We rent welding cells to fabrication shops and want our own six-axis hollow-wrist welding robot, on its stand and fitted out for aluminium MIG. Plan on 2,000 a year. Renters are hard on machines. They'll run it into its end stops, and that should cost us a small part, not a main one. Price it in the middle of the market: it needn't be the cheapest, but our customers won't pay for a luxury.

It has to carry 12 kg at 1,441 mm, measured from the vertical turning axis to the wrist centre. The load's centre can sit 200 mm ahead of the wrist centre and 80 mm off the last axis. I want at least 200 degrees a second on the three main joints and 380 on the wrist joints, and a 300 degree swing round the stand. It should weld with the nozzle straight down on tables 800 to 1,000 mm high, and bring the wire tip back to the same spot within 0.5 mm. Some renters take our torch off and run their own hose pack, up to 50 mm thick, through the forearm and wrist, so keep that way clear. The sheds run from 5 to 45 °C, with spatter and aluminium dust about.

Things you can't change: our floors have four M20 anchors on a 420 mm square, and the arm must also come off its stand and bolt to our frames with four M16 on a 300 mm square. Wire is 1.2 mm on 300 mm spools with a 52 mm bore, and the torch is a 350 A push-pull type. Our cabinet has 200 V servo amplifiers. The whole thing, stand and welding gear included, has to stay under 300 kg so our small forklifts can place it.

# The design

**What the load asks of each joint**

12 kg weighs 118 N. Its centre lies √(200² + 80²) = 215 mm from the wrist centre, so it puts up to 25.4 N m about J4 and about J5. J6 holds 118 × 0.08 = 9.4 N m, and its drive reacts on J5's, which must then hold up to 118 × (0.2 + 0.08) = 33 N m. At full stretch the payload alone puts 118 × (1.367 + 0.2) = 185 N m on the shoulder, before the arm's own weight.

**Dividing the reach**

The shoulder sits 75 mm ahead of the turning axis and 450 mm above the foot. The lower arm is 640 mm; the forearm axis runs 195 mm above the elbow joint for 700 mm. Reach is 75 + 640 + √(195² + 700²) = 1,441.7 mm. A 500 mm stand puts the shoulder at 950 mm, level with the tables.

| Choice | Taken | Alternative | Why it loses |
|---|---|---|---|
| Limbs | 640 and 727 mm | 500 and 867 mm | Payload moment at the elbow rises from 109 to 126 N m |
| J5 and J6 motors | In the forearm | At the elbow, driving nested tubes | Between the 60 mm hose pipe and the 81 mm hub bore there is 10.5 mm: too little for two tubes and bearings |
| J1 drive | Hypoid ring round a 108 mm passage | Solid in-line reducer | Every cable would have to loop outside through 340° |
| J2 drive | Bought cycloidal reducer | J1's hypoid set | J2 needs no passage; the 200 mm ring is wider than the 181 mm reducer, and at 1,200 N m its pinion's thrust would reach 17 kN |

The forearm motors cost J3 about 10 N m: 1.25 kg each, roughly 0.34 and 0.50 m out.

**Torque, axis by axis**

| Axis | Motor | Ratio | Rated / peak, N m | Must hold, N m |
|---|---|---|---|---|
| J1 | 2.5 kW | 106 | 660 / 1,000 | none; accelerates the arm |
| J2 | 2.5 kW | 121 | 640 / 1,200 | about 635, estimated |
| J3 | 1 kW | 107 | 245 / 600 | about 200, estimated |
| J4 | 0.4 kW | 65 | 33 / 80 | about 29, with the one-sided forearm |
| J5 | 0.4 kW | 75.6 | 36 / 70 | about 34, with the head and J6's reaction |
| J6 | 0.4 kW | 27 | 13 / 30 | 9.4 |

J5's motor drives a 42-tooth wheel on the drive shaft. The 36-tooth wheel that the wrist's pinions carry would leave J5 rated for 31 N m, 3 short of what it must hold. With one axis moving, the fastest motor is J5's: 385°/s × 75.6 / 6 = 4,851 rpm. When J5 and J6 both run at full speed, J6's can need (720 + 385) × 27 / 6 = 4,973 rpm. J2 has no balancer. That keeps the back of the shoulder free for conduit and the spool's bracket, but leaves almost no holding margin.

**J1: turning round a hole**

A 20-tooth gear drives a 130-tooth wheel, and a three-start pinion drives a 49-tooth ring. At 1,000 N m the pinion takes 61 N m and, with a 27 mm lead, a thrust of 2π × 61 / 0.027 = 14 kN. Two tapered roller bearings in a steel cartridge carry it. A 120 × 240 × 28 mm crossed roller bearing carries the turret.

**Gears that must run without play**

All four hypoid rings and the wrist's mitre gears are case-hardened, then lapped in pairs and set by ground shims to 0.02 mm of play. On J1 this play lies along the pinion's axis, where each of the ring's 49 teeth takes 9 mm, so it gives 0.02 × 1,441 × 2π / (49 × 9) = 0.41 mm at the wrist centre. The 0.18 mm of play between J1's spur gears adds 0.18 × 1,441 / (97.5 × 16.3) = 0.16 mm. Because they are lapped in pairs, a worn hypoid or mitre gear is replaced with its mate.

**A wrist on one side**

The gearcase stands beside the hose, and the head's front surrounds it, leaving 57 mm clear. J6's drive runs along the J5 axis to the mitre gears, so moving J5 also turns J6; the controller must compensate.

**Stops that give way first**

J1 stops against a soft S355 post. Peak torque pushes it with 1,000 / 0.111 = 9 kN. Acting 22 mm above the root fillet, this gives about 315 MPa, just below the 335 MPa yield of S355 this thick. In a crash the post bends and is replaced; its foot is keyed into the bearing retainer, so the screws are spared. J2 and J3 have replaceable 16 mm steel pins in urethane jackets. Their fitted 20 mm shanks pass the blow into cast bosses.

J4 stops against a 6 mm pin of S355, screwed into the front of the elbow, which meets a lug cast on the forearm. Without it, J4 could run on and tear the J5 and J6 lines that it winds. Peak torque pushes the pin with 80 / 0.092 = 870 N. Acting 6 mm above the pin's hexagon, this gives about 246 MPa, below the 355 MPa yield of S355 this thin. In a crash the pin bends and is replaced. It leaves J4 a range of 340°; the lines are laid for 190° each way, 17° past the pin.

**Pieces, materials and processes**

| Pieces | Material | Process and what it asks |
|---|---|---|
| Base | Cast iron | Sand cast round one core, milled |
| Turret, lower arm, elbow, forearm, wrist gearcase and head | Aluminium A356 | Sand cast, milled; draft and 3 mm machining stock |
| Hypoid, spur and mitre gears | 16MnCr5 | Turned, cut, hardened, ground |
| Hubs, sleeves, shafts, tool flange | 42CrMo4 | Turned; seal tracks hardened and ground |
| Motor and shoulder covers | ABS | Moulded, 2.5 to 3 mm walls |
| Stand | S235 | Laser-cut plates welded to a sawn 250 mm tube |
| Brackets for feeder and spool | S355 | Laser cut, bent or welded |
| Torch clamp and bracket | 6061-T6 | Milled, anodised |
| Liner arm, tool adapter | Phenolic laminate | Turned; insulates live welding parts |

At 2,000 a year, patterns and moulds pay for the large hollow shapes. The lower arm's section is about 103 × 76 mm with 7 mm walls, and J2's peak torque stresses it to only about 20 MPa. Stiffness and casting set its size.

**Bought parts**

These are the motors with brakes and absolute encoders, two cycloidal reducers with their own main bearings, rolling bearings, seals, feeder, spool holder, collision sensor and torch. The motor shafts, the J2 reducer, the J1 and J4 bearings, several lip seals and the stop pins are made to order.

**Cables and hoses**

Through J1 the arm's cables hang free over 485 mm, so 170° of turn twists them 350° per metre. They leave the shoulder in conduit, follow the back of the lower arm and loop outside the elbow. J5 and J6 lines wind round the forearm pipe in a spiral of about two turns, which J4 winds and unwinds. Our torch hose runs outside, where it can be changed quickly.

**Assembly and service**

1. Build the J1 cartridge, fit it to the base, then add the ring, bearing, retainer and stop.
2. Bolt on the turret, fit J1's motor and wheel, then bolt the base to its stand.
3. Add the J2 reducer, lower arm, J3 reducer and elbow.
4. Fit J4's hub, then wind its bench-built carrier into mesh and screw in J4's stop pin.
5. Add the forearm, wrist motors and wrist.
6. Lay the harness before closing the clips; fit the forearm pipe, panel and covers, and fill with oil and grease.
7. Add the welding gear.

The connector panel draws out on looped leads, and the encoder cells sit behind their own lid.

**Check against the brief**

| Target | Verdict |
|---|---|
| 1,441 mm reach | Met, 1,441 mm |
| 12 kg carried there | To be tested: J2 holds an estimated 635 of 640 N m. The sum must first be redone with weighed parts; if it passes 640, J2 needs a balancer or a stronger drive |
| Load centre 200 and 80 mm out | To be tested on J5, which at worst must hold about 34 N m and with its 42-tooth wheel is rated for 31 × 42 / 36 = 36. That is only 2 N m above an estimate, so J5 must be tested holding the load at its worst before release. Met on estimated masses on J4, about 29 of 33, and on J6, 9.4 of 13 |
| 200 and 380°/s | Met as rated, slowest 240 and 385, if the motors run at 5,000 rpm; their order doesn't ask for that yet, and must |
| 300° swing | Met, 340° |
| Nozzle down on 800 to 1,000 mm tables | Met; at 1,000 mm the wrist still reaches about 1,340 mm out |
| Tip returns within 0.5 mm | To be tested; J1's play alone is 0.57 mm at the wrist centre, which is over the limit, so the controller must always bring the tip to its spot from one side. The error that then remains from all six axes is still to be worked out at the tip |
| 50 mm hose pack | Met, 57 mm, with our torch set removed |
| 5 to 45 °C, spatter, dust | To be tested; aluminium bearing seats stay tight 40 K above assembly temperature. Servomotors are commonly rated to 40 °C, so their torque under the covers at 45 °C must be settled with the maker |
| Anchors and frame bolts | Met, 420 and 300 mm squares |
| Spool, wire, torch, 200 V | Met: 51.8 mm hub for the 300 mm spool's 52 mm bore, 1.2 mm wire, 350 A push-pull torch, 200 V motors |
| Under 300 kg | Met on estimated masses: 145 + 23 + 90 = 258 kg |
| A crash costs a small part | To be tested on J1 to J4; on J2 to J4 the controller must slow the arm before the small stops. J5 and J6 have no hard stops, so the controller's limits must keep them from winding up a hose pack |
| 2,000 a year, mid price | Open: not costed. Quotes for the castings, gears and made-to-order parts are needed first |

Other trade-offs and open points remain. The 1,100 mm wire liner doesn't serve all of J2's range. With J2 at 90° it reaches the feeder when the arm is straight, but not when the forearm points straight down and the feeder is about 1,220 mm away. So the controller must limit J2 and J3 together while our welding gear is on. The outside hose also restricts wrist travel. The cable loops at J2, J3 and J4 bend tightly near their range ends and need a life test, once their smallest radii have been checked against the cable makers' limits. Edges where milled faces meet cast skin on the five largest castings are deburred by hand. The model shows these edges sharp.

design.py (build123d, millimetres) builds the pieces and their assembly, and ends with product, the parts list, where each made piece names the folder of its shop programs. Its other words: bodies: what moves as one, the first standing still; joins: how the copies of a body hold; joints: a tree, each at 0 in the pose drawn; stops: copies that meet at the end of a range; couples: gears, screws, belts and cables; cables: drawn only; order: each copy with the way it comes from, and how far; show: about six seconds of the product at work; stands: false if it is held, hung or bolted down; mounted: what a wall, door or bench holds; yearly: how many are made in a year; spec: the ratings, loads, sizes and flows of such a product; drives: what moves each axis; tools: tool points with their payload; harnesses: wires and cables with their ends, holds and runs, cut to length; tolerances: datums, sizes and fits that matter, by piece. Part 1 of 5:

FILE: design.py
"""Six-axis hollow-wrist welding arm, 12 kg at 1441 mm, on its pedestal and dressed for MIG welding."""
from bisect import bisect
from collections import namedtuple
from contextlib import contextmanager
from functools import cache
from itertools import accumulate
from math import acos, asin, atan2, ceil, copysign, cos, degrees, dist, hypot, pi, radians, sin, sqrt, tan, tau

from build123d import *
from build123d import draft as taper


# ---------------------------------------------------------------- shop standards
PITCH = {3: 0.5, 4: 0.7, 5: 0.8, 6: 1, 8: 1.25, 10: 1.5, 12: 1.75, 16: 2}  # ISO 261
CLEAR = {3: 3.4, 4: 4.5, 5: 5.5, 6: 6.6, 8: 9, 10: 11, 16: 18}  # ISO 273
HEAD = {3: 5.5, 4: 7, 5: 8.5, 6: 10, 8: 13, 10: 16}  # ISO 4762
SOCKET = {3: 2.5, 4: 3, 5: 4, 6: 5, 8: 6, 10: 8}
KEYS = {8: (2, 1.2, 1), 14: (5, 3, 2.3), 16: (5, 3, 2.3), 22: (6, 3.5, 2.8), 62: (2, 1.2, 1)}  # DIN 6885: width, depth in shaft, in hub; the thin mitre hubs take the smallest
LEAD_IN, PLAY, WIDE_PLAY, PRESS, SLIP, DRILL_POINT, BACKLASH = 0.5, 0.04, 0.1, 0.02, 0.03, 140, 0.06
DRAFT, STOCK, SHUT_OFF = 1.5, 3, 3
EDGE_BREAK, DOWEL_POSITION = 0.5, 0.02
GROUND_HOLE, GROUND_POSITION = 4.01, 0.01  # a dowel hole in a hardened ring: the least size of 4 F7, ISO 286
FLANK_ANGLE, LAPPED_PLAY = 20, 0.02  # of the last gear stages: the play that the shim leaves between the lapped flanks; it takes the run-out of a ground seat
SHIM, NIP = 1, 0.2  # a shim is ground to suit its gear or bearing pair; a retainer stands off its housing by the nip, and so clamps its bearing
Hypoid = namedtuple("Hypoid", "starts teeth hand inside outside offset height lead tip root floor top deep cutter")
Motor = namedtuple("Motor", "square flange length brake cap encoder pilot holes screw shaft reach gear")
Spur = namedtuple("Spur", "module small large width")
Bolts = namedtuple("Bolts", "m length circle count first")

# ---------------------------------------------------------------- axes
# In each link X points forward, Y to the robot's left and Z up.
SHOULDER_X, SHOULDER_Z, LOWER_ARM, ELBOW_RISE, FOREARM, FLANGE_X = 75, 450, 640, 195, 700, 75
POSE = (-33.5, 44.5, 12, 28, -63, -43)
RANGES = ((-170, 170), (-90, 145), (-85, 205), (-170, 170), (-180, 180), (-450, 450))
OVERRUN = (1, 3, 3, 3)  # of J1 to J4, from the end of the range to the hard stop
SPEEDS = (260, 240, 260, 430, 385, 720)
J1_PASSAGE, WRIST_PASSAGE = 108, 57

# ---------------------------------------------------------------- drives
LARGE_MOTOR = Motor(100, 10, 128, 37, 27, 76, 95, 115, 8, 14, 39, 18)  # 2.5 kW, 8 N m
SHOULDER_MOTOR = Motor(130, 12, 88, 33, 27, 76, 110, 145, 8, 22, 45, 30)  # 2.5 kW, 8 N m
ELBOW_MOTOR = Motor(90, 9, 95, 32, 28, 76, 80, 102, 6, 16, 39, 18)  # 1 kW, 3.2 N m
SMALL_MOTOR = Motor(60, 6, 50, 22, 20, 52, 50, 70, 5, 8, 22, 10)  # 0.4 kW, 0.65 N m
MOTOR_NOSE = 3  # the height of a motor's pilot
J1_SET = Hypoid(3, 49, -1, 160, 200, 50, 15, 27, 35.2, 24, 2.1, 2.6, 3.4, 3)
J4_SET = Hypoid(3, 39, -1, 126, 152, 25, 9, 23.4, 22, 13.2, 2, 2, 2.7, 2.5)
J5_SET = Hypoid(2, 40, 1, 72, 90, 18, 6.5, 8, 15, 10.4, 0.9, 1, 1.4, 1.5)
J6_SET = Hypoid(2, 30, 1, 54, 70, 14, 6.5, 8, 15, 10.4, 0.9, 1, 1.4, 1.5)
J1_SPUR, J4_SPUR, J5_SPUR, WRIST_SPUR = Spur(1.5, 20, 130, 16), Spur(1, 20, 100, 10), Spur(0.8, 20, 42, 8), Spur(0.8, 20, 36, 8)
J2_RATIO, J3_RATIO = 121, 107.66
MITRE_MODULE, MITRE_TEETH, MITRE_FACE, MITRE_BORE, MITRE_BACK = 2, 40, 7, 62, 45

# Bearings and lip seals: bore, outside, width. The lip seals and the J1 and J4 bearings are made to order, the rest are catalogue sizes
J1_BEARING, J4_BEARING, J5_BEARING, J6_BEARING = (120, 240, 28), (110, 136, 13), (60, 76, 8), (70, 90, 10)
CARTRIDGE_BEARING, CARRIER_BEARING, PINION_BEARING, NEEDLE_BEARING, SHAFT_BEARING, MITRE_BEARING = (25, 62, 18.25), (17, 35, 10), (10, 30, 9), (16, 24, 13), (8, 16, 5), (30, 42, 7)
J1_SEAL, J1_BORE_SEAL, J1_MOTOR_SEAL, J4_SEAL, J4_REAR_SEAL = (176, 196, 10), (112, 122, 6), (14, 35, 7), (118, 134, 7), (85, 100, 6)
J5_SEAL, J6_SEAL, J6_BORE_SEAL, SHAFT_SEAL = (64, 74, 4), (74, 86, 6), (60, 68, 4), (10, 14, 3)
NOSE_SEALS = {SHOULDER_MOTOR: (22, 35, 7), ELBOW_MOTOR: (16, 30, 7), SMALL_MOTOR: (8, 22, 7)}  # DIN 3760, flush in the motors' pilots: they keep oil and grease from brake and encoder
NEEDLE_TRACK = NEEDLE_BEARING[0] - 0.01  # g5: the needles keep their play once the tight seat has closed their ring
WEAR_WALL, WEAR_L = 3, 16
J4_WEAR_L = WEAR_L - 0.5  # shorter than its land, and bonded flush with the forearm's nose on a flat plate: both bear on the preloaded pair
CORD, CORD_GROOVE, CORD_DEPTH = 2, 2.7, 1.6  # O-rings and their grooves, ISO 3601

# Bolt circles: thread, length, circle, count, first angle
J1_OUTER, J1_INNER, J1_SLEEVE_BOLTS = Bolts(8, 50, 222, 10, -18), Bolts(8, 55, 139, 12, 15), Bolts(5, 12, 174, 6, 0)
J2_OUTER, J2_INNER, J3_OUTER, J3_INNER = Bolts(6, 30, 160, 16, 11.25), Bolts(10, 80, 90, 12, 15), Bolts(5, 25, 123, 16, 0), Bolts(8, 35, 62, 8, 0)
J4_RING_BOLTS, J4_INNER, J4_OUTER, J4_WALL_BOLTS, J4_LID_BOLTS = Bolts(5, 12, 115, 8, 0), Bolts(5, 55, 96, 9, 10), Bolts(4, 16, 148, 8, 22.5), Bolts(4, 16, 166, 4, 45), Bolts(4, 10, 186, 4, 45)
J5_RING_BOLTS, J5_OUTER, J6_RING_BOLTS, TOOL_BOLTS, SENSOR_BOLTS = Bolts(4, 16, 51, 6, 0), Bolts(3, 12, 88, 6, 30), Bolts(4, 16, 22, 4, 0), Bolts(4, 16, 66, 8, 22.5), Bolts(4, 16, 54, 4, 45)

# ---------------------------------------------------------------- pedestal and base
PEDESTAL_H, PLATE_T, TOP_PLATE, FLOOR_PLATE, COLUMN, COLUMN_WALL, COLUMN_R = 500, 20, 380, 500, 250, 8, 20
FOOT, FOOT_T, FOOT_HOLES, ANCHOR_HOLES, ANCHOR_D = 343, 22, 300, 420, 22
BASE_FRONT, BASE_REAR, BASE_LEFT, BASE_RIGHT = 167, -152, 142, -126
BASE_EAVES, BASE_ROOF, BASE_DECK, NECK_D, J1_SEAT = 187, 212, 172, 250, 236
J1_PITCH_Z = 213
CASE_PLATE, CASE_DEPTH, CASE_RIM, LID_T = 12, 40, 9, 6
PANEL_W, PANEL_H, PANEL_Z, PANEL_T = 200, 140, 102, 5

# ---------------------------------------------------------------- turret and lower arm
TURRET_RIGHT, TURRET_LEFT, TURRET_REAR, TURRET_FLOOR = -72, 23, -74, 320
J2_MOTOR_FACE, J2_WALL, J2_FLANGE, J2_FACE, J3_FACE = 26, 40, 84, 110, 108  # to the right of the middle
J2_PILOT, J2_RIM = 146, 148  # the reducer's pilot leaves 4 beside its threads in the turret
J2_FLOOR, J2_RECESS = 50, 129  # the carrier stands out behind the case, into a recess between the blind threads of the motor
COVER_RIM, COVER_END, COVER_WALL, COVER_GAP, COVER_FACET = -70, 141, 3, 1.5, ((174, 70), (127, 141))
COVER_NECK_R, COVER_NECK_Z, COVER_NOTCH_Y, COVER_NOTCH_HALF = 93, 327, 29, 17
ARM_PARTING, ARM_WALL = 148, 7
# along the arm; its front and back (behind the line from J2 to J3); its inner and outer side; fullness
ARM_ROWS = [(-78, -76, 80, 112, 170, 4), (0, -76, 80, 112, 172, 4), (90, -32, 97, 114, 188, 4.5), (190, 4, 113, 120, 198, 4.5), (320, 20, 123, 124, 200, 4.5),
            (450, 14, 117, 120, 191, 4.5), (540, -10, 102, 114, 180, 4.5), (640, -72, 74, 110, 170, 4), (714, -72, 74, 110, 166, 4)]
ARM_BOSSES, ARM_BUFFER, ARM_CAP, ARM_PLUGS = [(-86, 203), (-94, 244), (-92, 393)], (-38, 100), (-30, 474), [(-52, 160), (-66, 325)]
BUFFER_D, BUFFER_H = 28, 17
BUFFER_SHANK, BUFFER_SUNK, BUFFER_THREAD, BUFFER_BOSS = 20, 22, 14, 20  # a blow passes into the casting by the fitted shank, and the thread only keeps it in
ARM_LUGS = [(-112, 130), (-132, 320), (-118, 500)]

# ---------------------------------------------------------------- elbow
PLATE_LEFT, PLATE_RIGHT, DRUM_R, DRUM_REAR, DRUM_FRONT, TOP_PAD = -29, -66, 98, 115, 240, 106
J4_SLANT, J4_PITCH_X, CARRIER_FACE, CARRIER_T, CARRIER_BOSS, J4_MOTOR_BACK = 35, 185, 116, 10, 40, 21.5
J4_WALL_X, J4_BEARING_X, PLASTIC_WALL = 158, 212, 2.5
J4_STOP_R, J4_STOP_D, J4_STOP_H, J4_STOP_SUNK, J4_LUG_END = 92, 6, 16, 3, 245  # the lug passes in front of the pin's hexagon and outside the J4 retainer
PLASTIC_ROOT, RECESS_ROOT = PLASTIC_WALL / 2, 0.6  # the covers' inside corners, and those beside a screw's head

# ---------------------------------------------------------------- forearm and wrist
NOSE_X, FOREARM_REAR, FOREARM_FRONT, FOREARM_R, FOREARM_END_R = 238, 256, 560, 60, 52
TROUGH_RIM, TROUGH_FLOOR, FOREARM_SIDE, SCOOP_X, BULKHEAD_T, PIPE_D = -109, -36, -31, 400, 12, 60
J5_BOX_X, J5_BOX_T, J6_MOTOR_Z, DRIVE_SHAFT_Z, J5_MOTOR_Y = 390, 24, 8, -31, -70
WRIST_R, WRIST_INNER, WRIST_PARTING, WRIST_LID, WRIST_OUTER, J5_PITCH_Y, J6_PITCH_Y = 56, 56, 80, 99, 113, 80, 96
HEAD_R, HEAD_INNER, HEAD_FACE, HEAD_SPLIT, HEAD_END = 54, 29, 49, 53, 70

# ---------------------------------------------------------------- welding equipment
ADAPTER_T, SENSOR_D, SENSOR_L, SHANK_D, CLAMP_X, CLAMP_T = 16, 64, 69, 20, 100, 22
TORCH_OFFSET, TORCH_X, TORCH_LEAN, TORCH_BODY, NECK_BEND = 131, 200, 4, 48, 22
FEEDER_X, FEEDER_Y, FEEDER_Z, TRAY_T, TRAY_HALF = (-218, -3), (-85, 70), (305, 474), 4, 58
SPOOL_AT, SPOOL_D, SPOOL_W, UPRIGHT_Y, BRACKET_T, STRUT_RISE = (-20, 418), 300, 100, 228, 8, 31

# ---------------------------------------------------------------- outlines and features
# An outline is a list of circles (x, y, r), taken anticlockwise and joined by their tangents; r < 0 is a hollow corner.


def polar(r, angle, at=(0, 0)):
    return at[0] + r * cos(radians(angle)), at[1] + r * sin(radians(angle))


def bolt_circle(d, count, first=0, at=(0, 0)):
    return [polar(d / 2, first + 360 * k / count, at) for k in range(count)]


def grid(xs, ys):
    return [(x, y) for x in xs for y in ys]


def steps_of(first, last, count):
    return [first + (last - first) * k / (count - 1) for k in range(count)]


def corners(*points):
    """The outline of a polygon whose corners (x, y, radius) are rounded."""
    out = []
    for a, b, c in zip(points[-1:] + points[:-1], points, points[1:] + points[:1]):
        u, v = Vector(a[0] - b[0], a[1] - b[1]).normalized(), Vector(c[0] - b[0], c[1] - b[1]).normalized()
        r, turn = b[2] if len(b) > 2 else 0, v.cross(u).Z
        centre = Vector(b[0], b[1]) + (u + v) * (r / abs(turn))
        out.append((centre.X, centre.Y, copysign(r, turn)))
    return out


def oblong(x0, x1, y0, y1, r=0):
    return corners((x0, y0, r), (x1, y0, r), (x1, y1, r), (x0, y1, r))


def grown(outline, by):
    return [(x, y, r + by) for x, y, r in outline]


def tangents(outline):
    """For each circle of an outline: where its arc starts, its middle, where it ends, its radius and its angle."""
    normals = [atan2(b[1] - a[1], b[0] - a[0]) - acos((a[2] - b[2]) / dist(a[:2], b[:2])) for a, b in zip(outline, outline[1:] + outline[:1])]
    arcs = []
    for (x, y, r), first, last in zip(outline, normals[-1:] + normals[:-1], normals):
        turn = (last - first) % tau if r > 0 else -((first - last) % tau)
        arcs.append((*[(x + r * cos(first + turn * t), y + r * sin(first + turn * t)) for t in (0, 0.5, 1)], r, turn))
    return arcs


def sketch(outline, plane=Plane.XY, z=0):
    with BuildSketch(plane.offset(z)) as drawn:
        if len(outline) == 1:
            with Locations(outline[0][:2]):
                Circle(outline[0][2])
        else:
            arcs = tangents(outline)
            with BuildLine():
                for (start, middle, end, r, _), following in zip(arcs, arcs[1:] + arcs[:1]):
                    if r:
                        ThreePointArc(start, middle, end)
                    Line(end, following[0])
            make_face()
    return drawn.sketch


def pad(outline, z0, z1, plane=Plane.XY, draft=0, edge=0):
    """The outline extruded from z0 to z1, where it is smaller by its draft and has a rounded edge."""
    way = plane.z_dir * copysign(1, z1 - z0)
    with BuildPart() as p:
        extrude(sketch(outline, plane, z0), abs(z1 - z0), dir=way)
        if draft:
            taper([f for f in p.faces() if abs(f.normal_at().dot(way)) < 0.5], Plane(plane.offset(z0).origin, z_dir=way), draft)
        if edge:
            fillet(p.faces().sort_by(Axis((0, 0, 0), way))[-1].edges(), edge)
    return p.part


def lofted(sections, plane=Plane.XY, ruled=True):
    """A solid through outlines, each at its height over the plane."""
    with BuildPart() as p:
        loft([sketch(outline, plane, z) for z, outline in sections], ruled=ruled)
    return p.part


def chamfered(profile):
    """The points (radius, z) of a turned profile that is given as (diameter, z, chamfer)."""
    points, out = [Vector(p[0] / 2, p[1]) for p in profile], []
    for k, (p, here) in enumerate(zip(profile, points)):
        near = (points[k - 1], points[(k + 1) % len(points)])
        out += [here + (q - here).normalized() * p[2] for q in near] if len(p) > 2 and p[2] else [here]
    return [(q.X, q.Y) for q in out]


def turned(profile, plane=Plane.XY):
    with BuildPart() as p:
        with BuildSketch(Plane(plane.origin, plane.x_dir, -plane.y_dir)):
            Polygon(*chamfered(profile), align=None)
        revolve(axis=Axis(plane.origin, plane.z_dir))
    return p.part


def ring(bore, outside, z0, z1, edge=0):
    return [(bore, z0, edge * bool(bore)), (outside, z0, edge), (outside, z1, edge), (bore, z1, edge * bool(bore))]


# A machined side is a plane that looks at the spindle, and the features cut from it; top and depth are measured into the piece.
Feature = namedtuple("Feature", "kind name where size depth top more")


def faced(name, outline, top=0, stock=4, tool=0):
    return Feature("face", name, outline, tool, stock, top - stock, None)


def pocket(name, outline, depth, top=0, tool=0):
    return Feature("pocket", name, outline, tool, depth, top, None)


def seat(name, d, depth, top=0, at=(0, 0), cored=0, lead=LEAD_IN):
    return Feature("seat", name, [at], d, depth, top, (cored, lead))


def groove(name, inside, outside, depth, top=0):
    return Feature("groove", name, [(0, 0)], outside, depth, top, inside)


def drilled(name, d, depth, points, top=0):
    return Feature("drill", name, points, d, depth, top, None)


def sunk(name, d, depth, points, top=0):
    return Feature("sink", name, points, d, depth, top, None)


def countersunk(name, m, points, top=0):
    return Feature("cone", name, points, 2.24 * m + 0.4, 1.12 * m + 0.2, top, None)


def deburred(name, d, points):
    return Feature("cone", name, points, d + 2 * EDGE_BREAK, d / 2 + EDGE_BREAK, 0, (d, 2))


def reamed(name, d, depth, points, top=0, past=1):
    return Feature("ream", name, points, d, depth, top, (d - 0.2, depth + past))


def tapped(name, m, depth, points, top=0):
    return Feature("tap", name, points, m, depth, top, (round(m - PITCH[m] + 0.01, 1), depth + 2 * PITCH[m]))


def port(name, points, depth, top=0, m=10):
    """The thread of a taper plug, and the way on from it to the oil or grease."""
    return tapped(name, m, 0.8 * m, points, top), drilled(name + " way", m / 2 + 1, depth, points, top)


def buffer_socket(point, top):
    return seat("buffer seat", BUFFER_SHANK, BUFFER_SUNK + 0.5, top, point), tapped("buffer thread", 12, BUFFER_THREAD + 2.5, [point], top + BUFFER_SUNK + 0.5)


def cutters(plane, f):
    """What one feature takes away."""
    if f.kind in ("face", "pocket"):
        return [pad(f.where, -f.top - f.depth, -f.top, plane)]
    d, z = f.size, -f.depth
    point = lambda across: across / 2 * tan(radians(90 - DRILL_POINT / 2))
    if f.kind == "seat" and f.more[1]:
        profile = [(0, z), (d, z), (d, -f.more[1]), (d + 2 * f.more[1], 0), (0, 0)]
    elif f.kind in ("tap", "ream"):
        core, deep = f.more
        profile = [(0, -deep - point(core)), (core, -deep), (core, z), (d, z), (d, 0), (0, 0)]
    elif f.kind == "groove":
        profile = ring(f.more, d, z, 0)
    elif f.kind == "cone":
        profile = [(0, z), (d, 0), (0, 0)]
    else:
        profile = [(0, z - point(d) * (f.kind == "drill")), (d, z), (d, 0), (0, 0)]
    tool = turned(profile)
    return [tool.moved(plane.location * Pos(x, y, -f.top)) for x, y in f.where]


def machine(*sides):
    """Cuts the features of each side from the part that is being built."""
    for plane, features in sides:
        for f in features:
            add(cutters(plane, f), mode=Mode.SUBTRACT, clean=False)


def spur_teeth(module, count, z0):
    """The outline of an involute gear of 20 degrees, with a tooth on +X."""
    pitch = module * count / 2
    base, root, tip = pitch * cos(radians(20)), pitch - 1.25 * module, pitch + module
    involute = lambda r: sqrt(r * r / base ** 2 - 1) - acos(base / r)
    half = lambda r: degrees((pi / 2 - BACKLASH) / count + involute(pitch) - involute(max(r, base)))
    foot = max(root, base)
    flank = lambda r, side, k=0: polar(r, 360 * k / count + side * half(r))
    with BuildLine() as tooth:
        for side in (-1, 1):
            ThreePointArc(*[flank(r, side) for r in (foot, (foot + tip) / 2, tip)])
            if foot > root:
                Line(flank(root, side), flank(foot, side))
        ThreePointArc(*[flank(tip, side) for side in (-1, 0, 1)])
        Line(flank(root, 1), flank(root, -1, 1))
    return Face(Wire([e.moved(Pos(0, 0, z0) * Rot(0, 0, 360 * k / count)) for k in range(count) for e in tooth.edges()]))


def keyway(bore, z0, z1):
    """The keyway of a hub, DIN 6885."""
    width, _, over = KEYS[round(bore)]
    return pad(oblong(0, round(bore) / 2 + over, -width / 2, width / 2), z0 - 1, z1 + 1)


def key_seat(d, z0, z1):
    """The side from which a shaft's keyway is milled, DIN 6885."""
    width, deep, _ = KEYS[d]
    slot = [(z0 + width / 2, 0, width / 2), (z1 - width / 2, 0, width / 2)]
    return Plane((d / 2, 0, 0), (0, 0, 1), (1, 0, 0)), [pocket("keyway", slot, deep + 0.2, -0.2, tool=width - (1 if width > 2 else 0.5))]


def half_tooth(h, r):
    """Half the thickness of a pinion's tooth at this radius, along the axis."""
    return (h.lead / h.starts - h.floor) / 2 - (r - h.root / 2) * tan(radians(FLANK_ANGLE))


def ring_flank(h, r, z, side):
    """The point of a ring's flank at this radius and height: the furthest that the pinion's tooth sweeps as the two roll together."""
    screw, down, mesh = h.lead / tau, h.height - z, mesh_point(h)
    def swept(across):
        y = h.offset + across
        along = other_leg(r, y) - mesh - screw * atan2(across, down) + side * (half_tooth(h, hypot(across, down)) + LAPPED_PLAY / 2)
        return asin(y / r) + along * h.starts / (screw * h.teeth)
    reach = other_leg(h.height + 1.1 * h.deep, down)
    return polar(r, h.hand * side * degrees(max(side * swept(across) for across in steps_of(-reach, reach, 201))))


def ring_gaps(h):
    """The tooth gaps of a hypoid ring whose pitch plane is z = 0, generated by its pinion."""
    radii = steps_of(h.inside / 2 - 0.5, h.outside / 2 + 0.5, 11)
    with BuildPart() as gap:
        for z in steps_of(-h.deep, h.top + 0.1, 8):
            with BuildSketch(Plane.XY.offset(z)):
                with BuildLine():
                    flanks = [[ring_flank(h, r, z, side) for r in radii[::side]] for side in (1, -1)]
                    for one, other in (flanks, flanks[::-1]):
                        add(Edge.make_spline([Vector(p) for p in one], parameters=radii))
                        Line(one[-1], other[0])
                make_face()
        loft()
    return [gap.part.moved(Rot(0, 0, 360 * k / h.teeth)) for k in range(h.teeth)]


def pinion_teeth(h, z0, z1):
    """The teeth of a hypoid pinion along Z. A tooth points to +X at z = 0, where the pinion meets its ring."""
    def flank(k, side, t):
        r = (h.root + t * (h.tip - h.root)) / 2
        return polar(r, 360 * (k / h.starts + (side * half_tooth(h, r) + h.hand * z0) / h.lead))
    with BuildSketch(Plane.XY.offset(z0)) as across:
        with BuildLine():
            for k in range(h.starts):
                for side in (-1, 1):
                    Spline(*[flank(k, side, t / 5) for t in range(6)])
                ThreePointArc(*[flank(k, side, 1) for side in (-1, 0, 1)])
                ThreePointArc(flank(k, 1, 0), flank(k + 0.5, 0, 0), flank(k + 1, -1, 0))
        make_face()
    return Solid.extrude_linear_with_rotation(across.sketch.face(), (0, 0, z0), (0, 0, z1 - z0), h.hand * 360 * (z1 - z0) / h.lead)


def mesh_point(h):
    """How far along its axis the pinion meets the ring."""
    return sqrt(((h.inside + h.outside) / 4) ** 2 - h.offset ** 2)


def top(z, x=0, y=0):
    return Plane((x, y, z), (1, 0, 0), (0, 0, 1))


def right(y, x=0, z=0):
    return Plane((x, y, z), (1, 0, 0), (0, -1, 0))


def front(x, y=0, z=0):
    return Plane((x, y, z), (0, 1, 0), (1, 0, 0))


def behind(plane, by=0):
    """The same plane seen from its other side; points on it are flipped."""
    return Plane(plane.offset(by).origin, -plane.x_dir, -plane.z_dir)


def flipped(points):
    return [(-p[0], *p[1:]) for p in reversed(points)]


def spots(bolts, at=(0, 0)):
    return bolt_circle(bolts.circle, bolts.count, bolts.first, at)


def dowel_spot(bolts, count=1):
    """A dowel stands between the first two screws of a circle, and a second one opposite."""
    return bolt_circle(bolts.circle, count, bolts.first + 180 / bolts.count)


def warm_fit(bearing):
    """A bearing's seat in aluminium, which is still tight when it is 40 K warmer."""
    return bearing[1] - ceil(bearing[1] * 0.04) / 100


def apart(r1, r2, distance):
    """The angle between two points at these radii that lie this far from each other."""
    return degrees(acos((r1 ** 2 + r2 ** 2 - distance ** 2) / (2 * r1 * r2)))


def centres(pair):
    return pair.module * (pair.small + pair.large) / 2


def other_leg(length, leg):
    return sqrt(length ** 2 - leg ** 2)


def octagon(across, r=2):
    return corners(*[(*p, r) for p in bolt_circle(across / cos(pi / 8), 8, 22.5)])


def hexagon(across):
    return corners(*bolt_circle(across / cos(pi / 6), 6))


def both_ways(outline, z0, parting, z1, plane=Plane.XY, edge=0):
    """A cast body with draft on both sides of its parting."""
    return [pad(outline, parting, z, plane, DRAFT, edge) for z in (z0, z1)]


def creases(part):
    """The sharp edges of a cover's body, without those of its rim at z = 0."""
    normals = lambda e: [f.normal_at(e @ 0.5) for f in part.faces() if e in f.edges()]
    return [e for e in part.edges() if (e @ 0.5).Z > 0.1 and Vector.get_angle(*normals(e)) > 2]


def lathe_piece(profile, *sides):
    with BuildPart() as p:
        add(turned(profile))
        machine(*sides)
    return p.part


def flat_piece(thickness, outline, holes=(), windows=()):
    with BuildPart() as p:
        extrude(sketch(outline), thickness, dir=(0, 0, 1))
        for shape in [[(x, y, d / 2)] for x, y, d in holes] + list(windows):
            extrude(sketch(shape), thickness, dir=(0, 0, 1), mode=Mode.SUBTRACT)
    return p.part


def cast_piece(outside, rooms, sides):
    with BuildPart() as p:
        add(outside)
        for room in rooms:
            add(room, mode=Mode.SUBTRACT)
        machine(*sides)
    return p.part


def ring_gear(h, profile, side):
    with BuildPart() as p:
        add(turned(profile, Plane.XY.rotated((0, 0, 180 / h.teeth))))
        machine(side)
        add(ring_gaps(h), mode=Mode.SUBTRACT, clean=False)
    return p.part


def wheel_blank(pair, bore):
    """The wheel is pressed on over its key."""
    tip = pair.module * (pair.large + 2)
    return [(bore - PRESS / 2, 0, 0.3), (tip, 0), (tip, pair.width), (bore - PRESS / 2, pair.width, 0.3)]


def set_screw_size(motor):
    return 5 if motor.shaft > 8 else 3


def motor_gear_blank(pair, motor):
    """The gear slides onto the keyed shaft by hand; its hub is as large as the hob leaves it."""
    bore, hub, tip, back = motor.shaft + SLIP, int(pair.module * (pair.small - 2.5)), pair.module * (pair.small + 2), 1 - 2 * set_screw_size(motor)
    return [(bore, back, 0.3), (hub, back, 0.3), (hub, 0), (tip, 0), (tip, motor.gear), (bore, motor.gear, 0.3)]


def set_screw_side(pair, motor):
    m, hub = set_screw_size(motor), motor_gear_blank(pair, motor)[1][0]
    return right(-hub / 2, 0, 1 - m), [tapped("set screw thread", m, (hub - motor.shaft) / 2 + 2 * PITCH[m] + 0.5, [(0, 0)])]


def spur_gear(pair, count, profile, z0, z1, *sides):
    """A turned blank with hobbed teeth from z0 to z1; a bore has a keyway."""
    core = pair.module * (count - 3)
    with BuildPart() as p:
        add(turned([q if q[0] < pair.module * count else (core, q[1]) for q in profile]))
        if profile[0][0]:
            add(keyway(profile[0][0], profile[0][1], z1), mode=Mode.SUBTRACT)
        machine(*sides)
        rim = spur_teeth(pair.module, count, z0).make_holes([Wire.make_circle(core / 2, Plane.XY.offset(z0))])
        extrude(rim, z1 - z0, dir=(0, 0, 1))
    return p.part


def on_neck(d, shank):
    """Where the cone of 45 degrees that leads from a pinion's neck to its shank has this diameter."""
    return d, shank[0][1] - (shank[0][0] - d) / 2


def pinion_blank(h, teeth, shank):
    """teeth: where they start and end; behind them the cutter runs out in a short neck."""
    return [(0, teeth[0]), (h.tip, teeth[0])] + [on_neck(h.tip, shank)] * (shank[0][0] != h.tip) + shank


def hypoid_pinion(h, teeth, shank, *sides, relief=None, wheel=None):
    """Hardened and then lapped with its ring, and the two stay a pair."""
    profile = [(0, teeth[1]), (h.root - 0.4, teeth[1]), on_neck(h.root - 0.4, shank), *shank]
    with BuildPart() as p:
        add(spur_gear(wheel[0], wheel[0].large, profile, *wheel[1:]) if wheel else turned(profile))
        if relief:
            add(turned(ring(*relief)), mode=Mode.SUBTRACT)
        machine(*sides)
        add(pinion_teeth(h, *teeth), clean=False)
    return p.part


def wear_ring(seal, length=WEAR_L):
    """A hard track for a lip seal, bonded oil-tight onto an aluminium casting."""
    bore = seal[0] - 2 * WEAR_WALL
    return [(bore, 0, LEAD_IN), (seal[0] - 3, 0), (seal[0], 3.5), (seal[0], length, LEAD_IN), (bore, length, LEAD_IN)]


def wear_land(seal):
    return seal[0] - 2 * WEAR_WALL - WIDE_PLAY


def make_wear_ring(seal, length=WEAR_L):
    return lathe_piece(wear_ring(seal, length))


def cord_groove(bore, z):
    """The groove round a spigot for the O-ring that seals it in this bore."""
    return bore - 2 * CORD_DEPTH, bore, z - CORD_GROOVE / 2, z + CORD_GROOVE / 2


def shim(bore, outside, bolts=None, pins=()):
    return SHIM, [(0, 0, outside / 2)], [(0, 0, bore + 0.2)] + [(*p, CLEAR[bolts.m]) for p in ([*spots(bolts), *pins] if bolts else [])]


def make_shim(flat):
    return flat_piece(*flat)


def motor_holes(motor, at=(0, 0)):
    return bolt_circle(motor.holes, 4, 45, at)


# ---------------------------------------------------------------- pedestal
FOOT_SPOTS = grid(*[(-FOOT_HOLES / 2, FOOT_HOLES / 2)] * 2)
TOP_PLATE_FLAT = PLATE_T, oblong(*[-TOP_PLATE / 2, TOP_PLATE / 2] * 2, 6), [(*p, CLEAR[16]) for p in FOOT_SPOTS] + [(0, 0, 60)]
ANCHOR_SPOTS = grid(*[(-ANCHOR_HOLES / 2, ANCHOR_HOLES / 2)] * 2)
FLOOR_PLATE_FLAT = PLATE_T, oblong(*[-FLOOR_PLATE / 2, FLOOR_PLATE / 2] * 2, 20), [(*p, ANCHOR_D) for p in ANCHOR_SPOTS]
ANCHOR_SIDES = [(plane, [deburred("anchor holes", ANCHOR_D, ANCHOR_SPOTS)]) for plane in (top(PLATE_T), behind(top(0)))]


def heavy_plate(flat, *sides):
    """Too heavy to be tumbled, it has its outline chamfered on both faces."""
    with BuildPart() as p:
        add(flat_piece(*flat))
        chamfer([e for f in p.faces().filter_by(Plane.XY) for e in f.outer_wire().edges()], EDGE_BREAK)
        machine(*sides)
    return p.part


def make_top_plate():
    return heavy_plate(TOP_PLATE_FLAT)


def make_floor_plate():
    return heavy_plate(FLOOR_PLATE_FLAT, *ANCHOR_SIDES)


def make_column():
    with BuildPart() as p:
        with BuildSketch():
            RectangleRounded(COLUMN, COLUMN, COLUMN_R)
            RectangleRounded(COLUMN - 2 * COLUMN_WALL, COLUMN - 2 * COLUMN_WALL, COLUMN_R - COLUMN_WALL, mode=Mode.SUBTRACT)
        extrude(amount=PEDESTAL_H - 2 * PLATE_T)
    return p.part


# ---------------------------------------------------------------- the first stage of J1
# The gear case lies on the base's right wall, with the pinion's axis as its origin; cartridge and pinion are measured back from the mesh.
CARTRIDGE_D, CARTRIDGE_FLANGE, CARTRIDGE_T, CARTRIDGE_FRONT, WHEEL_BORE, WHEEL_Z, WHEEL_HUB = 70, 100, 10, 26, 22, 20, 18
J1_CASE, J1_MOTOR_AT, J1_FACE = right(BASE_RIGHT, J1_SET.offset, J1_PITCH_Z - J1_SET.height), (0, -centres(J1_SPUR)), round(-BASE_RIGHT - mesh_point(J1_SET), 2)
J1_RIM, LID_CONE = [(0, 0, 112), (-39, -148, 22), (39, -148, 22)], (98, 28, 62)
CARTRIDGE_SCREWS, CASE_SCREWS = grid((-36, 36), (-22, 22)), grid((-62, 62), [2]) + grid((-60, 60), [-50])
CASE_LID_SCREWS = [polar(106.5, a) for a in (-10, 40, 90, 140, 190)] + grid((-50, 50), [-160])
J1_OIL = [(0, -145)]  # J1 is drained here and filled at the base's neck
CUP_SEAT, WHEEL_AT = CARTRIDGE_BEARING[1] - PRESS, J1_FACE + WHEEL_Z
CARTRIDGE = [(CUP_SEAT, CARTRIDGE_FRONT, LEAD_IN), (CARTRIDGE_D - PLAY, CARTRIDGE_FRONT, LEAD_IN), (CARTRIDGE_D - PLAY, J1_FACE), (CARTRIDGE_FLANGE - PLAY, J1_FACE, LEAD_IN),
             (CARTRIDGE_FLANGE - PLAY, J1_FACE + CARTRIDGE_T, LEAD_IN), (CARTRIDGE_D, J1_FACE + CARTRIDGE_T), (CARTRIDGE_D, WHEEL_AT, LEAD_IN), (CUP_SEAT, WHEEL_AT, LEAD_IN),
             *grid((CUP_SEAT, CUP_SEAT - 10), [WHEEL_AT - CARTRIDGE_BEARING[2]]), *grid((CUP_SEAT - 10, CUP_SEAT), [CARTRIDGE_FRONT + CARTRIDGE_BEARING[2]])]
CARTRIDGE_SIDE = top(J1_FACE + CARTRIDGE_T), [drilled("screw holes", CLEAR[8], CARTRIDGE_T + 1, CARTRIDGE_SCREWS)]
CARTRIDGE_CORDS = (CARTRIDGE_D, J1_FACE - 4), (CARTRIDGE_FLANGE, J1_FACE + CARTRIDGE_T / 2)  # O-rings seal it in the base and in the gear case
# The nut clamps wheel, cones and spacer solid against the pinion's shoulder; the spacer is ground to the length that preloads the cones with 1.5 kN
J1_SPACER = ring(CARTRIDGE_BEARING[0] + 0.1, 33, CARTRIDGE_FRONT + CARTRIDGE_BEARING[2], WHEEL_AT - CARTRIDGE_BEARING[2], 0.3)
J1_TEETH, J1_JOURNAL, J1_NUT = (-14.5, 13), CARTRIDGE_BEARING[0] + PRESS, WHEEL_AT + WHEEL_HUB
J1_SHANK = [(J1_SET.tip, 24), (J1_SET.tip, CARTRIDGE_FRONT), (J1_JOURNAL, CARTRIDGE_FRONT), (J1_JOURNAL, WHEEL_AT - 1, LEAD_IN), (WHEEL_BORE, WHEEL_AT - 1), (WHEEL_BORE, J1_NUT - 2.5, 0.3),
            (20, J1_NUT - 2.5), (20, J1_NUT + 8, 0.8), (0, J1_NUT + 8)]
J1_RELIEF, J1_KEY = (18.4, 21, J1_NUT - 2.5, J1_NUT), (WHEEL_BORE, WHEEL_AT + 0.5, WHEEL_AT + 14.5)
WHEEL_TIP, WHEEL_RIM = J1_SPUR.module * (J1_SPUR.large + 2), WHEEL_HUB - J1_SPUR.width
J1_WHEEL = [(WHEEL_BORE - PRESS, 0, LEAD_IN), (33, 0), (33, WHEEL_RIM), (WHEEL_TIP, WHEEL_RIM), (WHEEL_TIP, WHEEL_HUB), (WHEEL_BORE - PRESS, WHEEL_HUB, LEAD_IN)]
J1_WHEEL_SIDE = top(WHEEL_HUB), [drilled("holes for a puller and a driver", 25, J1_SPUR.width + 1, bolt_circle(148, 6, 30))]


def case_casting():
    with BuildPart() as p:
        add(pad(grown(J1_RIM, 2), -STOCK, CASE_PLATE, draft=DRAFT, edge=1))
        add(pad(J1_RIM, CASE_PLATE - 1, CASE_DEPTH + STOCK, draft=DRAFT))
        add(pad(grown(J1_RIM, -CASE_RIM - 1), CASE_DEPTH + STOCK, CASE_PLATE, draft=2, edge=3), mode=Mode.SUBTRACT)
        add(pad([(0, 0, CARTRIDGE_FLANGE / 2 - 4)], CASE_PLATE, -STOCK, draft=3), mode=Mode.SUBTRACT)
    return p.part


CASE_SIDES = [(behind(top(0)), [faced("joint face", grown(J1_RIM, 4)), seat("cartridge pilot", CARTRIDGE_FLANGE, CASE_PLATE + 1, cored=CARTRIDGE_FLANGE - 12, lead=1), seat("motor pilot", LARGE_MOTOR.pilot, 4, at=J1_MOTOR_AT),
                                seat("seal seat", J1_MOTOR_SEAL[1], CASE_PLATE - 3, 4, J1_MOTOR_AT), drilled("screw holes", CLEAR[6], CASE_PLATE + 1, CASE_SCREWS),
                                tapped("motor threads", 8, 15, motor_holes(LARGE_MOTOR, J1_MOTOR_AT))]),
              (top(CASE_DEPTH), [faced("lid face", grown(J1_RIM, 2)), sunk("screw seats", 12, 3, CASE_SCREWS, CASE_DEPTH - CASE_PLATE - 1), tapped("lid threads", 4, 13, CASE_LID_SCREWS)])]
BREATHER = Plane((*polar(J1_RIM[0][2], 125), 20), (0, 0, 1), (*polar(1, 125), 0))  # high on the back of the rim, clear of the oil
BREATHER_SIDE = BREATHER, [tapped("breather thread", 10, CASE_RIM + 6, [(0, 0)])]


def lid_casting():
    foot, crown, high = LID_CONE
    with BuildPart() as p:
        add(pad(grown(J1_RIM, -0.5), -STOCK, LID_T + 1.6, draft=3, edge=2))
        with BuildPart():
            add(turned([(0, 0), (2 * foot, 0), (2 * foot, LID_T), (2 * crown, high), (0, high)]))
            fillet(edges().group_by(Axis.Z)[-1], 8)
        add(turned([(0, -STOCK), (2 * foot - 9, -STOCK), (2 * foot - 10, LID_T - 2), (2 * crown - 2, high - 4), (0, high - 4)]), mode=Mode.SUBTRACT)
    return p.part


LID_SIDES = [(behind(top(0)), [faced("joint face", grown(J1_RIM, 2)), drilled("screw holes", CLEAR[4], LID_T + 1, CASE_LID_SCREWS)]),
             (top(LID_T), [sunk("screw seats", 8, 4, CASE_LID_SCREWS, -4), sunk("plug seat", 15, 4, J1_OIL, -4)]), (top(LID_T), [tapped("oil port", 10, LID_T + 3, J1_OIL)])]


def make_j1_cartridge():
    return cast_piece(turned(CARTRIDGE), [turned(ring(*cord_groove(*cord))) for cord in CARTRIDGE_CORDS], [CARTRIDGE_SIDE])


def make_j1_spacer():
    return lathe_piece(J1_SPACER)


def make_j1_pinion():
    return hypoid_pinion(J1_SET, J1_TEETH, J1_SHANK, key_seat(*J1_KEY), relief=J1_RELIEF)


def make_j1_wheel():
    return spur_gear(J1_SPUR, J1_SPUR.large, J1_WHEEL, WHEEL_RIM, WHEEL_HUB, J1_WHEEL_SIDE)


def make_motor_gear(pair, motor):
    return spur_gear(pair, pair.small, motor_gear_blank(pair, motor), 0, motor.gear, set_screw_side(pair, motor))


def make_j1_gear_case():
    return cast_piece(case_casting(), [], [*CASE_SIDES, BREATHER_SIDE])


def make_j1_gear_lid():
    return cast_piece(lid_casting(), [], LID_SIDES)


# ---------------------------------------------------------------- base and J1
def base_plan(inset, r=8):
    """The box in plan: its left corners are cut off for the foot bolts, and its right wall stays upright for the gear case."""
    x0, x1, y0, y1 = BASE_REAR - 7 + min(inset, 4 + inset / 2), BASE_FRONT - inset, BASE_RIGHT - 7 + min(inset, 4 + inset / 30), BASE_LEFT - inset
    return corners((x0, y0, r), (x1, y0, r), (x1, y1 - 32, r), (x1 - 40, y1, r), (x0 + 36, y1, r), (x0, y1 - 30, r))


PANEL = behind(front(BASE_REAR, -8, PANEL_Z))
PANEL_SCREWS = grid((8 - PANEL_W / 2, PANEL_W / 2 - 8), (8 - PANEL_H / 2, PANEL_H / 2 - 8))
BASE_RIBS = (41, 138)  # they brace the neck against the left corners of the box
J1_FILLER, FILLER_DEEP = (-28, 226 - PANEL_Z), 32  # filled until it runs over, the oil covers the mesh
BASE_SIDES = [
    (behind(top(0)), [faced("foot", oblong(*[-FOOT / 2 - 2, FOOT / 2 + 2] * 2)), seat("sleeve face", 190, STOCK + 1, BASE_DECK - STOCK - 1, cored=148, lead=0),
                      drilled("foot holes", CLEAR[16], FOOT_T + 3, FOOT_SPOTS), tapped("sleeve threads", 5, 10, spots(J1_SLEEVE_BOLTS), BASE_DECK)]),
    (top(J1_SEAT + 4), [faced("neck", [(0, 0, NECK_D / 2 + 4)]), seat("bearing seat", J1_BEARING[1] + WIDE_PLAY, 4, cored=190), seat("gear chamber", 204, J1_SEAT - BASE_DECK - 7, 4, cored=148, lead=0),
                        seat("sleeve pilot", 160, 10, J1_SEAT - BASE_DECK - 4, cored=148, lead=0), sunk("washer seats", 32, 30, FOOT_SPOTS, J1_SEAT - FOOT_T - 26), tapped("bearing threads", 8, 17.5, spots(J1_OUTER), 4)]),
    (J1_CASE, [faced("gear case face", oblong(-230, 140, FOOT_T + 2.5 - J1_CASE.origin.Z, 58, 11), stock=8, tool=20), seat("cartridge bore", CARTRIDGE_D, 26, lead=1), sunk("pinion way", 37, 30, [(0, 0)], 24),
               pocket("motor window", corners((-75, -140, 9), (-53, -140, 2), (-53, -165, 9), (53, -165, 9), (53, -60, 9), (-53, -60, 9), (-53, -86, 2), (-75, -86, 9)), 15),
               tapped("cartridge threads", 8, 16.5, CARTRIDGE_SCREWS), tapped("gear case threads", 6, 15, CASE_SCREWS)]),
    (PANEL, [faced("panel face", oblong(-150, 140, FOOT_T + 8 - PANEL_Z, 112, 11), stock=8, tool=20), pocket("panel window", oblong(14 - PANEL_W / 2, PANEL_W / 2 - 14, 10 - PANEL_H / 2, PANEL_H / 2 - 10, 11), 16),
             tapped("panel threads", 6, 15, PANEL_SCREWS), sunk("plug seat", 15, 6, [J1_FILLER], FILLER_DEEP - 6), tapped("oil port", 10, 9, [J1_FILLER], FILLER_DEEP), drilled("oil way", 6, 24, [J1_FILLER], FILLER_DEEP)])]


@cache
def base_outside():
    with BuildPart() as p:
        add(pad(oblong(*[-FOOT / 2, FOOT / 2] * 2, 20), -STOCK, FOOT_T + 2, draft=DRAFT, edge=3))
        add(lofted([(FOOT_T - 2, base_plan(0)), (BASE_EAVES, base_plan(4)), (BASE_ROOF, base_plan(32))]))
        add(pad([(0, 0, NECK_D / 2 + 0.5)], BASE_EAVES, J1_SEAT + 4 + STOCK, draft=1))
        add(pad(oblong(60, 140, -52, 52, 10), BASE_EAVES, J1_SEAT + 2, draft=3, edge=4))
        add(pad(oblong(0, 2 * J1_SET.offset, BASE_RIGHT - 4, -56, 6), BASE_EAVES - 60, J1_SEAT + 3.5, draft=1, edge=4))
        for angle in BASE_RIBS:
            add(lofted([(BASE_EAVES - 1, oblong(104, 179, -16, 16, 4)), (J1_SEAT + 1, oblong(104, 128, -13, 13, 4))]).moved(Rot(0, 0, angle)))
    return p.part


BASE_ROOM = corners((-141, -115, 14), (157, -115, 3), (157, 105, 14), (123, 132, 14), (-116, 132, 14), (-141, 110, 14))


def base_room():
    with BuildPart() as p:
        add(lofted([(-STOCK - 30, grown(BASE_ROOM, 1.2)), (-STOCK, grown(BASE_ROOM, 2)), (BASE_DECK - STOCK, grown(BASE_ROOM, -2.5))]))
        add(turned([(0, 160), (152, 160), (152, BASE_DECK + 11), (196, BASE_DECK + 11), (196, J1_SEAT + 7), (192, J1_SEAT + 35), (0, J1_SEAT + 35)]))
        add(pad([(0, 0, CARTRIDGE_D / 2 + 8)], 0, -32, J1_CASE) & pad(base_plan(0), 0, BASE_DECK), mode=Mode.SUBTRACT)
    return p.part


def make_base():
    return cast_piece(base_outside(), [base_room()], BASE_SIDES)


J1_BACK = J1_PITCH_Z - J1_SEAT + SHIM
J1_RING = [(114, J1_BACK - 5, LEAD_IN), (J1_BEARING[0] + PRESS, J1_BACK - 5, LEAD_IN), (J1_BEARING[0] + PRESS, J1_BACK), (172, J1_BACK), (172, J1_BACK + 1), (J1_SET.outside, J1_BACK + 1, 1),
           (J1_SET.outside, J1_SET.top), (J1_SET.inside, J1_SET.top), (J1_SET.inside, -12), (J1_BORE_SEAL[1], -12, LEAD_IN), (J1_BORE_SEAL[1], -18), (114, -18)]
J1_RING_SIDE = top(0), [drilled("screw holes", CLEAR[8], 11, spots(J1_INNER), 12)]
J1_SHIM = shim(J1_BEARING[0], 172, J1_INNER)
RETAINER_D, RETAINER_T, RETAINER_SEAT, RETAINER_BORE = 244, 16, 7, J1_BEARING[1] + 0.16
J1_RETAINER = [(RETAINER_BORE, -23, LEAD_IN), (NECK_D - 2, -23, LEAD_IN), (NECK_D - 2, 2, 1), (RETAINER_D, 2), (RETAINER_D, RETAINER_T, 1.5), (203, RETAINER_T), (203, 24, 1), (J1_SEAL[1], 24, LEAD_IN),
               (J1_SEAL[1], 13), (186, 13), (186, 0), (RETAINER_BORE, 0)]
# Grease enters at the back, fills the room under the seal and is pushed down through the rollers; what is spent leaves with the old oil
J1_NIPPLE = behind(front(-RETAINER_D / 2 - 0.1, 0, RETAINER_T / 2))
J1_GREASE_SIDE = J1_NIPPLE, [tapped("nipple thread", 6, 9, [(0, 0)]), drilled("grease way", 4, 31, [(0, 0)])]
J1_SLEEVE = [(J1_PASSAGE, -6, 3), (186, -6, LEAD_IN), (186, 0), (160 - WIDE_PLAY, 0), (160 - WIDE_PLAY, 6, LEAD_IN), (J1_BORE_SEAL[0], 6), (J1_BORE_SEAL[0], 61), (J1_BORE_SEAL[0] - 2.4, 66), (J1_PASSAGE, 66, 0.3)]
HANGER_T, HANGER_X, HANGER_Y, HANGER_HALF, HANGER_TOP, HANGER_CLIPS = 4, -32, 69, 11, BASE_DECK - 6, (50, 140)
HANGER_SCREWS = grid((-12, 6), [HANGER_Y])

J1_SLEEVE_SIDE = behind(top(-6)), [drilled("screw holes", CLEAR[5], 7, spots(J1_SLEEVE_BOLTS)), tapped("hanger threads", 5, 9, flipped(HANGER_SCREWS))]
# A lug on the back of the turret's neck meets either flank of the stop's post. The post is of tough, soft steel: it holds the drive's peak torque, and
# in a crash it bends over before the lug breaks, and is replaced. Its foot lies in a pocket of the retainer, which keeps the blow off the screws.
J1_LUG_W, J1_LUG_END, J1_LUG_Z, J1_STOP_T, J1_STOP_H, J1_STOP_ROOT, J1_STOP_SPAN = 20, 118, (300, 326), 14, 46, 4, 26
STOP_ANGLE = radians(180 - RANGES[0][1] - OVERRUN[0])


def stop_sector(outside, inside=102):
    ends = [[(*polar(r, side * J1_STOP_SPAN), 4.2) for r in (outside, inside)[::side]] for side in (-1, 1)]
    bows = [(r / cos(radians(J1_STOP_SPAN)), 0, r - 12) for r in (outside, inside)]
    return corners(*ends[0], bows[0], *ends[1], bows[1])


def bearing_screw_holes(points, top=0):
    return sunk("screw heads", 13.5, RETAINER_T - RETAINER_SEAT, points, top), drilled("screw holes", CLEAR[8], RETAINER_T + 1, points, top)


J1_STOP_FOOT = stop_sector(RETAINER_D / 2)
J1_STOP_POST = corners(*[(x, side * (x * tan(STOP_ANGLE) - J1_LUG_W / 2 / cos(STOP_ANGLE)), 1) for x, side in ((104, -1), (122.5, -1), (122.5, 1), (104, 1))])
J1_STOP_SIDE = top(J1_STOP_H), bearing_screw_holes(spots(J1_OUTER)[:2], J1_STOP_H - J1_STOP_T)
J1_RETAINER_SIDE = top(RETAINER_T), [pocket("stop pocket", grown(stop_sector(NECK_D / 2 + 7), PLAY), J1_STOP_T), *bearing_screw_holes(spots(J1_OUTER)[2:]),
                                     drilled("stop screw holes", CLEAR[8], RETAINER_T - J1_STOP_T + 1, spots(J1_OUTER)[:2], J1_STOP_T)]


def make_j1_stop():
    with BuildPart() as p:
        add([pad(oblong(80, 140, -60, 60), 0, J1_STOP_T), pad(J1_STOP_POST, J1_STOP_T, J1_STOP_H)])
        fillet(p.faces().filter_by(Plane.XY).sort_by(Axis.Z)[1].inner_wires()[0].edges(), J1_STOP_ROOT)
        add(pad(J1_STOP_FOOT, 0, J1_STOP_H), mode=Mode.INTERSECT)
        machine(J1_STOP_SIDE)
    return p.part


def make_j1_ring():
    return ring_gear(J1_SET, J1_RING, J1_RING_SIDE)


def make_j1_retainer():
    return lathe_piece(J1_RETAINER, J1_RETAINER_SIDE, J1_GREASE_SIDE)


def make_j1_sleeve():
    return lathe_piece(J1_SLEEVE, J1_SLEEVE_SIDE)


# ---------------------------------------------------------------- turret and J2
J1_TOP = J1_SEAT + J1_BEARING[2]
J2_AXIS = right(0, SHOULDER_X, SHOULDER_Z)
SHOULDER = (SHOULDER_X, SHOULDER_Z)
TURRET_SECTION = [(82, 454, 84), (-47, 514, 20), (-55, TURRET_FLOOR + 12, 12), (111, TURRET_FLOOR + 55, 55)]
TURRET_TIP, TIP_Y = [(76, 436, 82), (-31, 484, 29), (-31, 352, 29), (108, 375, 52)], 151
COVER_SCREWS, COLLAR_L = [top(542.9, 63, -44), top(542.1, 39, -44), front(171.4, -44, 376)], 7
SHOULDER_COVER_HOLES = [(plane, [drilled("collar hole", CLEAR[6], 6, [(0, 0)], -1)]) for plane in COVER_SCREWS]
TUNNEL, TURRET_ENTRY, ENTRY_HOLE, ENTRY_SCREWS = oblong(-54, 48, 328, 370, 10), (28, 345), 32, 52
MOTOR_BAY, J2_GREASE = oblong(4, 200, 380, 570, 11), polar(70.5, 0, SHOULDER)  # grease goes in beside the motor, through the reducer and out at its carrier's rim
STRUT_HEIGHTS, STRUT_SCREWS = (355, 487), (-50, 0)
# The arm's lines rise along J1 to a clip at the top of the cable shaft; the clips on the neck hold them on their way back down, and J2's lines
NECK_TOP = Plane((0, 0, TURRET_FLOOR - 0.5), (1, 0, 0), (0, *polar(1, 90 - DRAFT))).location
SHAFT_CLIP, NECK_CLIP, J2_CLIP = Plane((-45, -9, 472), (0, 0, 1), (0, 1, 0)), Plane(NECK_TOP * Pos(-8, 63)), Plane(NECK_TOP * Pos(-49, 49) * Rot(0, 0, -55))
# The buffer on the lower arm meets a lug beyond each end of J2's range.
LUG_CIRCLE, LUG_R, LUG_END = 113, 18, 110
LUG_ANGLES = [90 - degrees(atan2(*ARM_BUFFER)) - end - side * (OVERRUN[1] + apart(hypot(*ARM_BUFFER), LUG_CIRCLE, LUG_R + BUFFER_D / 2)) for side, end in zip((-1, 1), RANGES[1])]
REAR_LUG, FRONT_LUG = [(*polar(LUG_CIRCLE, angle, SHOULDER), LUG_R + 2.5) for angle in LUG_ANGLES]
ENTRY_EARS = bolt_circle(ENTRY_SCREWS, 2, 0, TURRET_ENTRY)
BAY_DEPTH = TURRET_LEFT + J2_MOTOR_FACE
TURRET_SIDES = [
    (behind(right(TURRET_LEFT)), [faced("left face", flipped(oblong(-92, 182, TURRET_FLOOR + 0.5, 560, 11)), tool=20), faced("motor face", flipped(MOTOR_BAY), BAY_DEPTH, tool=20),
                                  seat("motor pilot", SHOULDER_MOTOR.pilot, 18, BAY_DEPTH, (-SHOULDER_X, SHOULDER_Z), 102), tapped("motor threads", 8, 17, flipped(motor_holes(SHOULDER_MOTOR, SHOULDER)), BAY_DEPTH),
                                  tapped("grease inlet", 10, 8, flipped([J2_GREASE]), BAY_DEPTH), drilled("grease way", 4, J2_FLOOR - J2_MOTOR_FACE + 1, flipped([J2_GREASE]), BAY_DEPTH)]),
    (right(TURRET_RIGHT), [seat("flange face", 184, STOCK + 1, -STOCK - 1, SHOULDER, 130, 0), seat("reducer seat", J2_PILOT, -TURRET_RIGHT - J2_FLOOR, 0, SHOULDER, 120),
                           seat("carrier recess", J2_RECESS, J2_FLOOR - J2_WALL, -TURRET_RIGHT - J2_FLOOR, SHOULDER, 102, 0),
                           faced("cable entry face", [(*ENTRY_EARS[0], 10.5), (TURRET_ENTRY[0], TURRET_ENTRY[1] + 0.1, 22), (*ENTRY_EARS[1], 10.5), (TURRET_ENTRY[0], TURRET_ENTRY[1] - 3, 22)], tool=20),
                           tapped("reducer threads", 6, 20, spots(J2_OUTER, SHOULDER)), tapped("cable entry threads", 5, 10, ENTRY_EARS)]),
    (behind(front(TURRET_REAR)), [*[faced("bracket pad", oblong(-36, 85, z - 18, z + 18, 10.5), tool=20) for z in STRUT_HEIGHTS], tapped("bracket threads", 8, 14, flipped(grid(STRUT_SCREWS, STRUT_HEIGHTS)))]),
    *[(plane, [sunk("collar seat", CLEAR[6], COLLAR_L - COVER_WALL, [(0, 0)], COVER_WALL), tapped("cover thread", 4, 10, [(0, 0)], COVER_WALL)]) for plane in COVER_SCREWS],
    *[(plane, [tapped("clip thread", 5, 10, [(0, 0)])]) for plane in (SHAFT_CLIP, NECK_CLIP, J2_CLIP)],
    (behind(top(J1_TOP)), [seat("passage", J1_PASSAGE, 76, -8, cored=98, lead=0), tapped("bearing threads", 8, 19, flipped(spots(J1_INNER))), reamed("dowel hole", 8, 10, flipped(dowel_spot(J1_INNER)))])]
COLLAR = [(0, J1_TOP - 4), (J1_BEARING[0] - PLAY, J1_TOP - 4), (J1_BEARING[0] - PLAY, J1_TOP), (wear_land(J1_SEAL), J1_TOP), (wear_land(J1_SEAL), J1_TOP + 28), (200, J1_TOP + 28), (200, J1_TOP - 12), (0, J1_TOP - 12)]


def turret_section(y, by=0):
    """The turret's outline, which leans in to both sides of its middle."""
    if y < 0:
        return grown(TURRET_SECTION, by + y * tan(radians(1.1)))
    return grown([tuple(u + (v - u) * y / TIP_Y for u, v in zip(a, b)) for a, b in zip(TURRET_SECTION, TURRET_TIP)], by)


@cache
def turret_outside():
    side, near, far = right(0), TURRET_LEFT + STOCK, TURRET_RIGHT - STOCK
    with BuildPart() as p:
        add(lofted([(-y, turret_section(y)) for y in (near, 0, far)], side))
        add([pad(lug, 0, LUG_END, side, DRAFT, 2) for lug in ([REAR_LUG], [FRONT_LUG, (112, 338, 17)])])
        for z in STRUT_HEIGHTS:
            add(both_ways(oblong(TURRET_REAR - 4, -55, z - 16, z + 16, 3), -near, 0, -far, side))
        with BuildPart():
            flank = [(-130, J1_LUG_W / 2), (-101, J1_LUG_W / 2, 4), (-88, 21), (-50, 21)]
            add(both_ways(oblong(-J1_LUG_END, -60, *J1_LUG_Z, 2), -22, 0, 22, side))
            add(pad(corners(*[(x, -y, *r) for x, y, *r in flank], *flank[::-1]), J1_TOP, SHOULDER_Z), mode=Mode.INTERSECT)
        with BuildPart():
            add(both_ways(oblong(-100, 100, J1_TOP - 8.5, TURRET_FLOOR - 0.5), -100, 0, 100, side))
            add(both_ways(oblong(-65, 100, TURRET_FLOOR - 10, TURRET_FLOOR + 12), -near, 0, -far, side))
            add(pad([(0, 0, 91)], J1_TOP - 10, TURRET_FLOOR + 20), mode=Mode.INTERSECT)
    return p.part
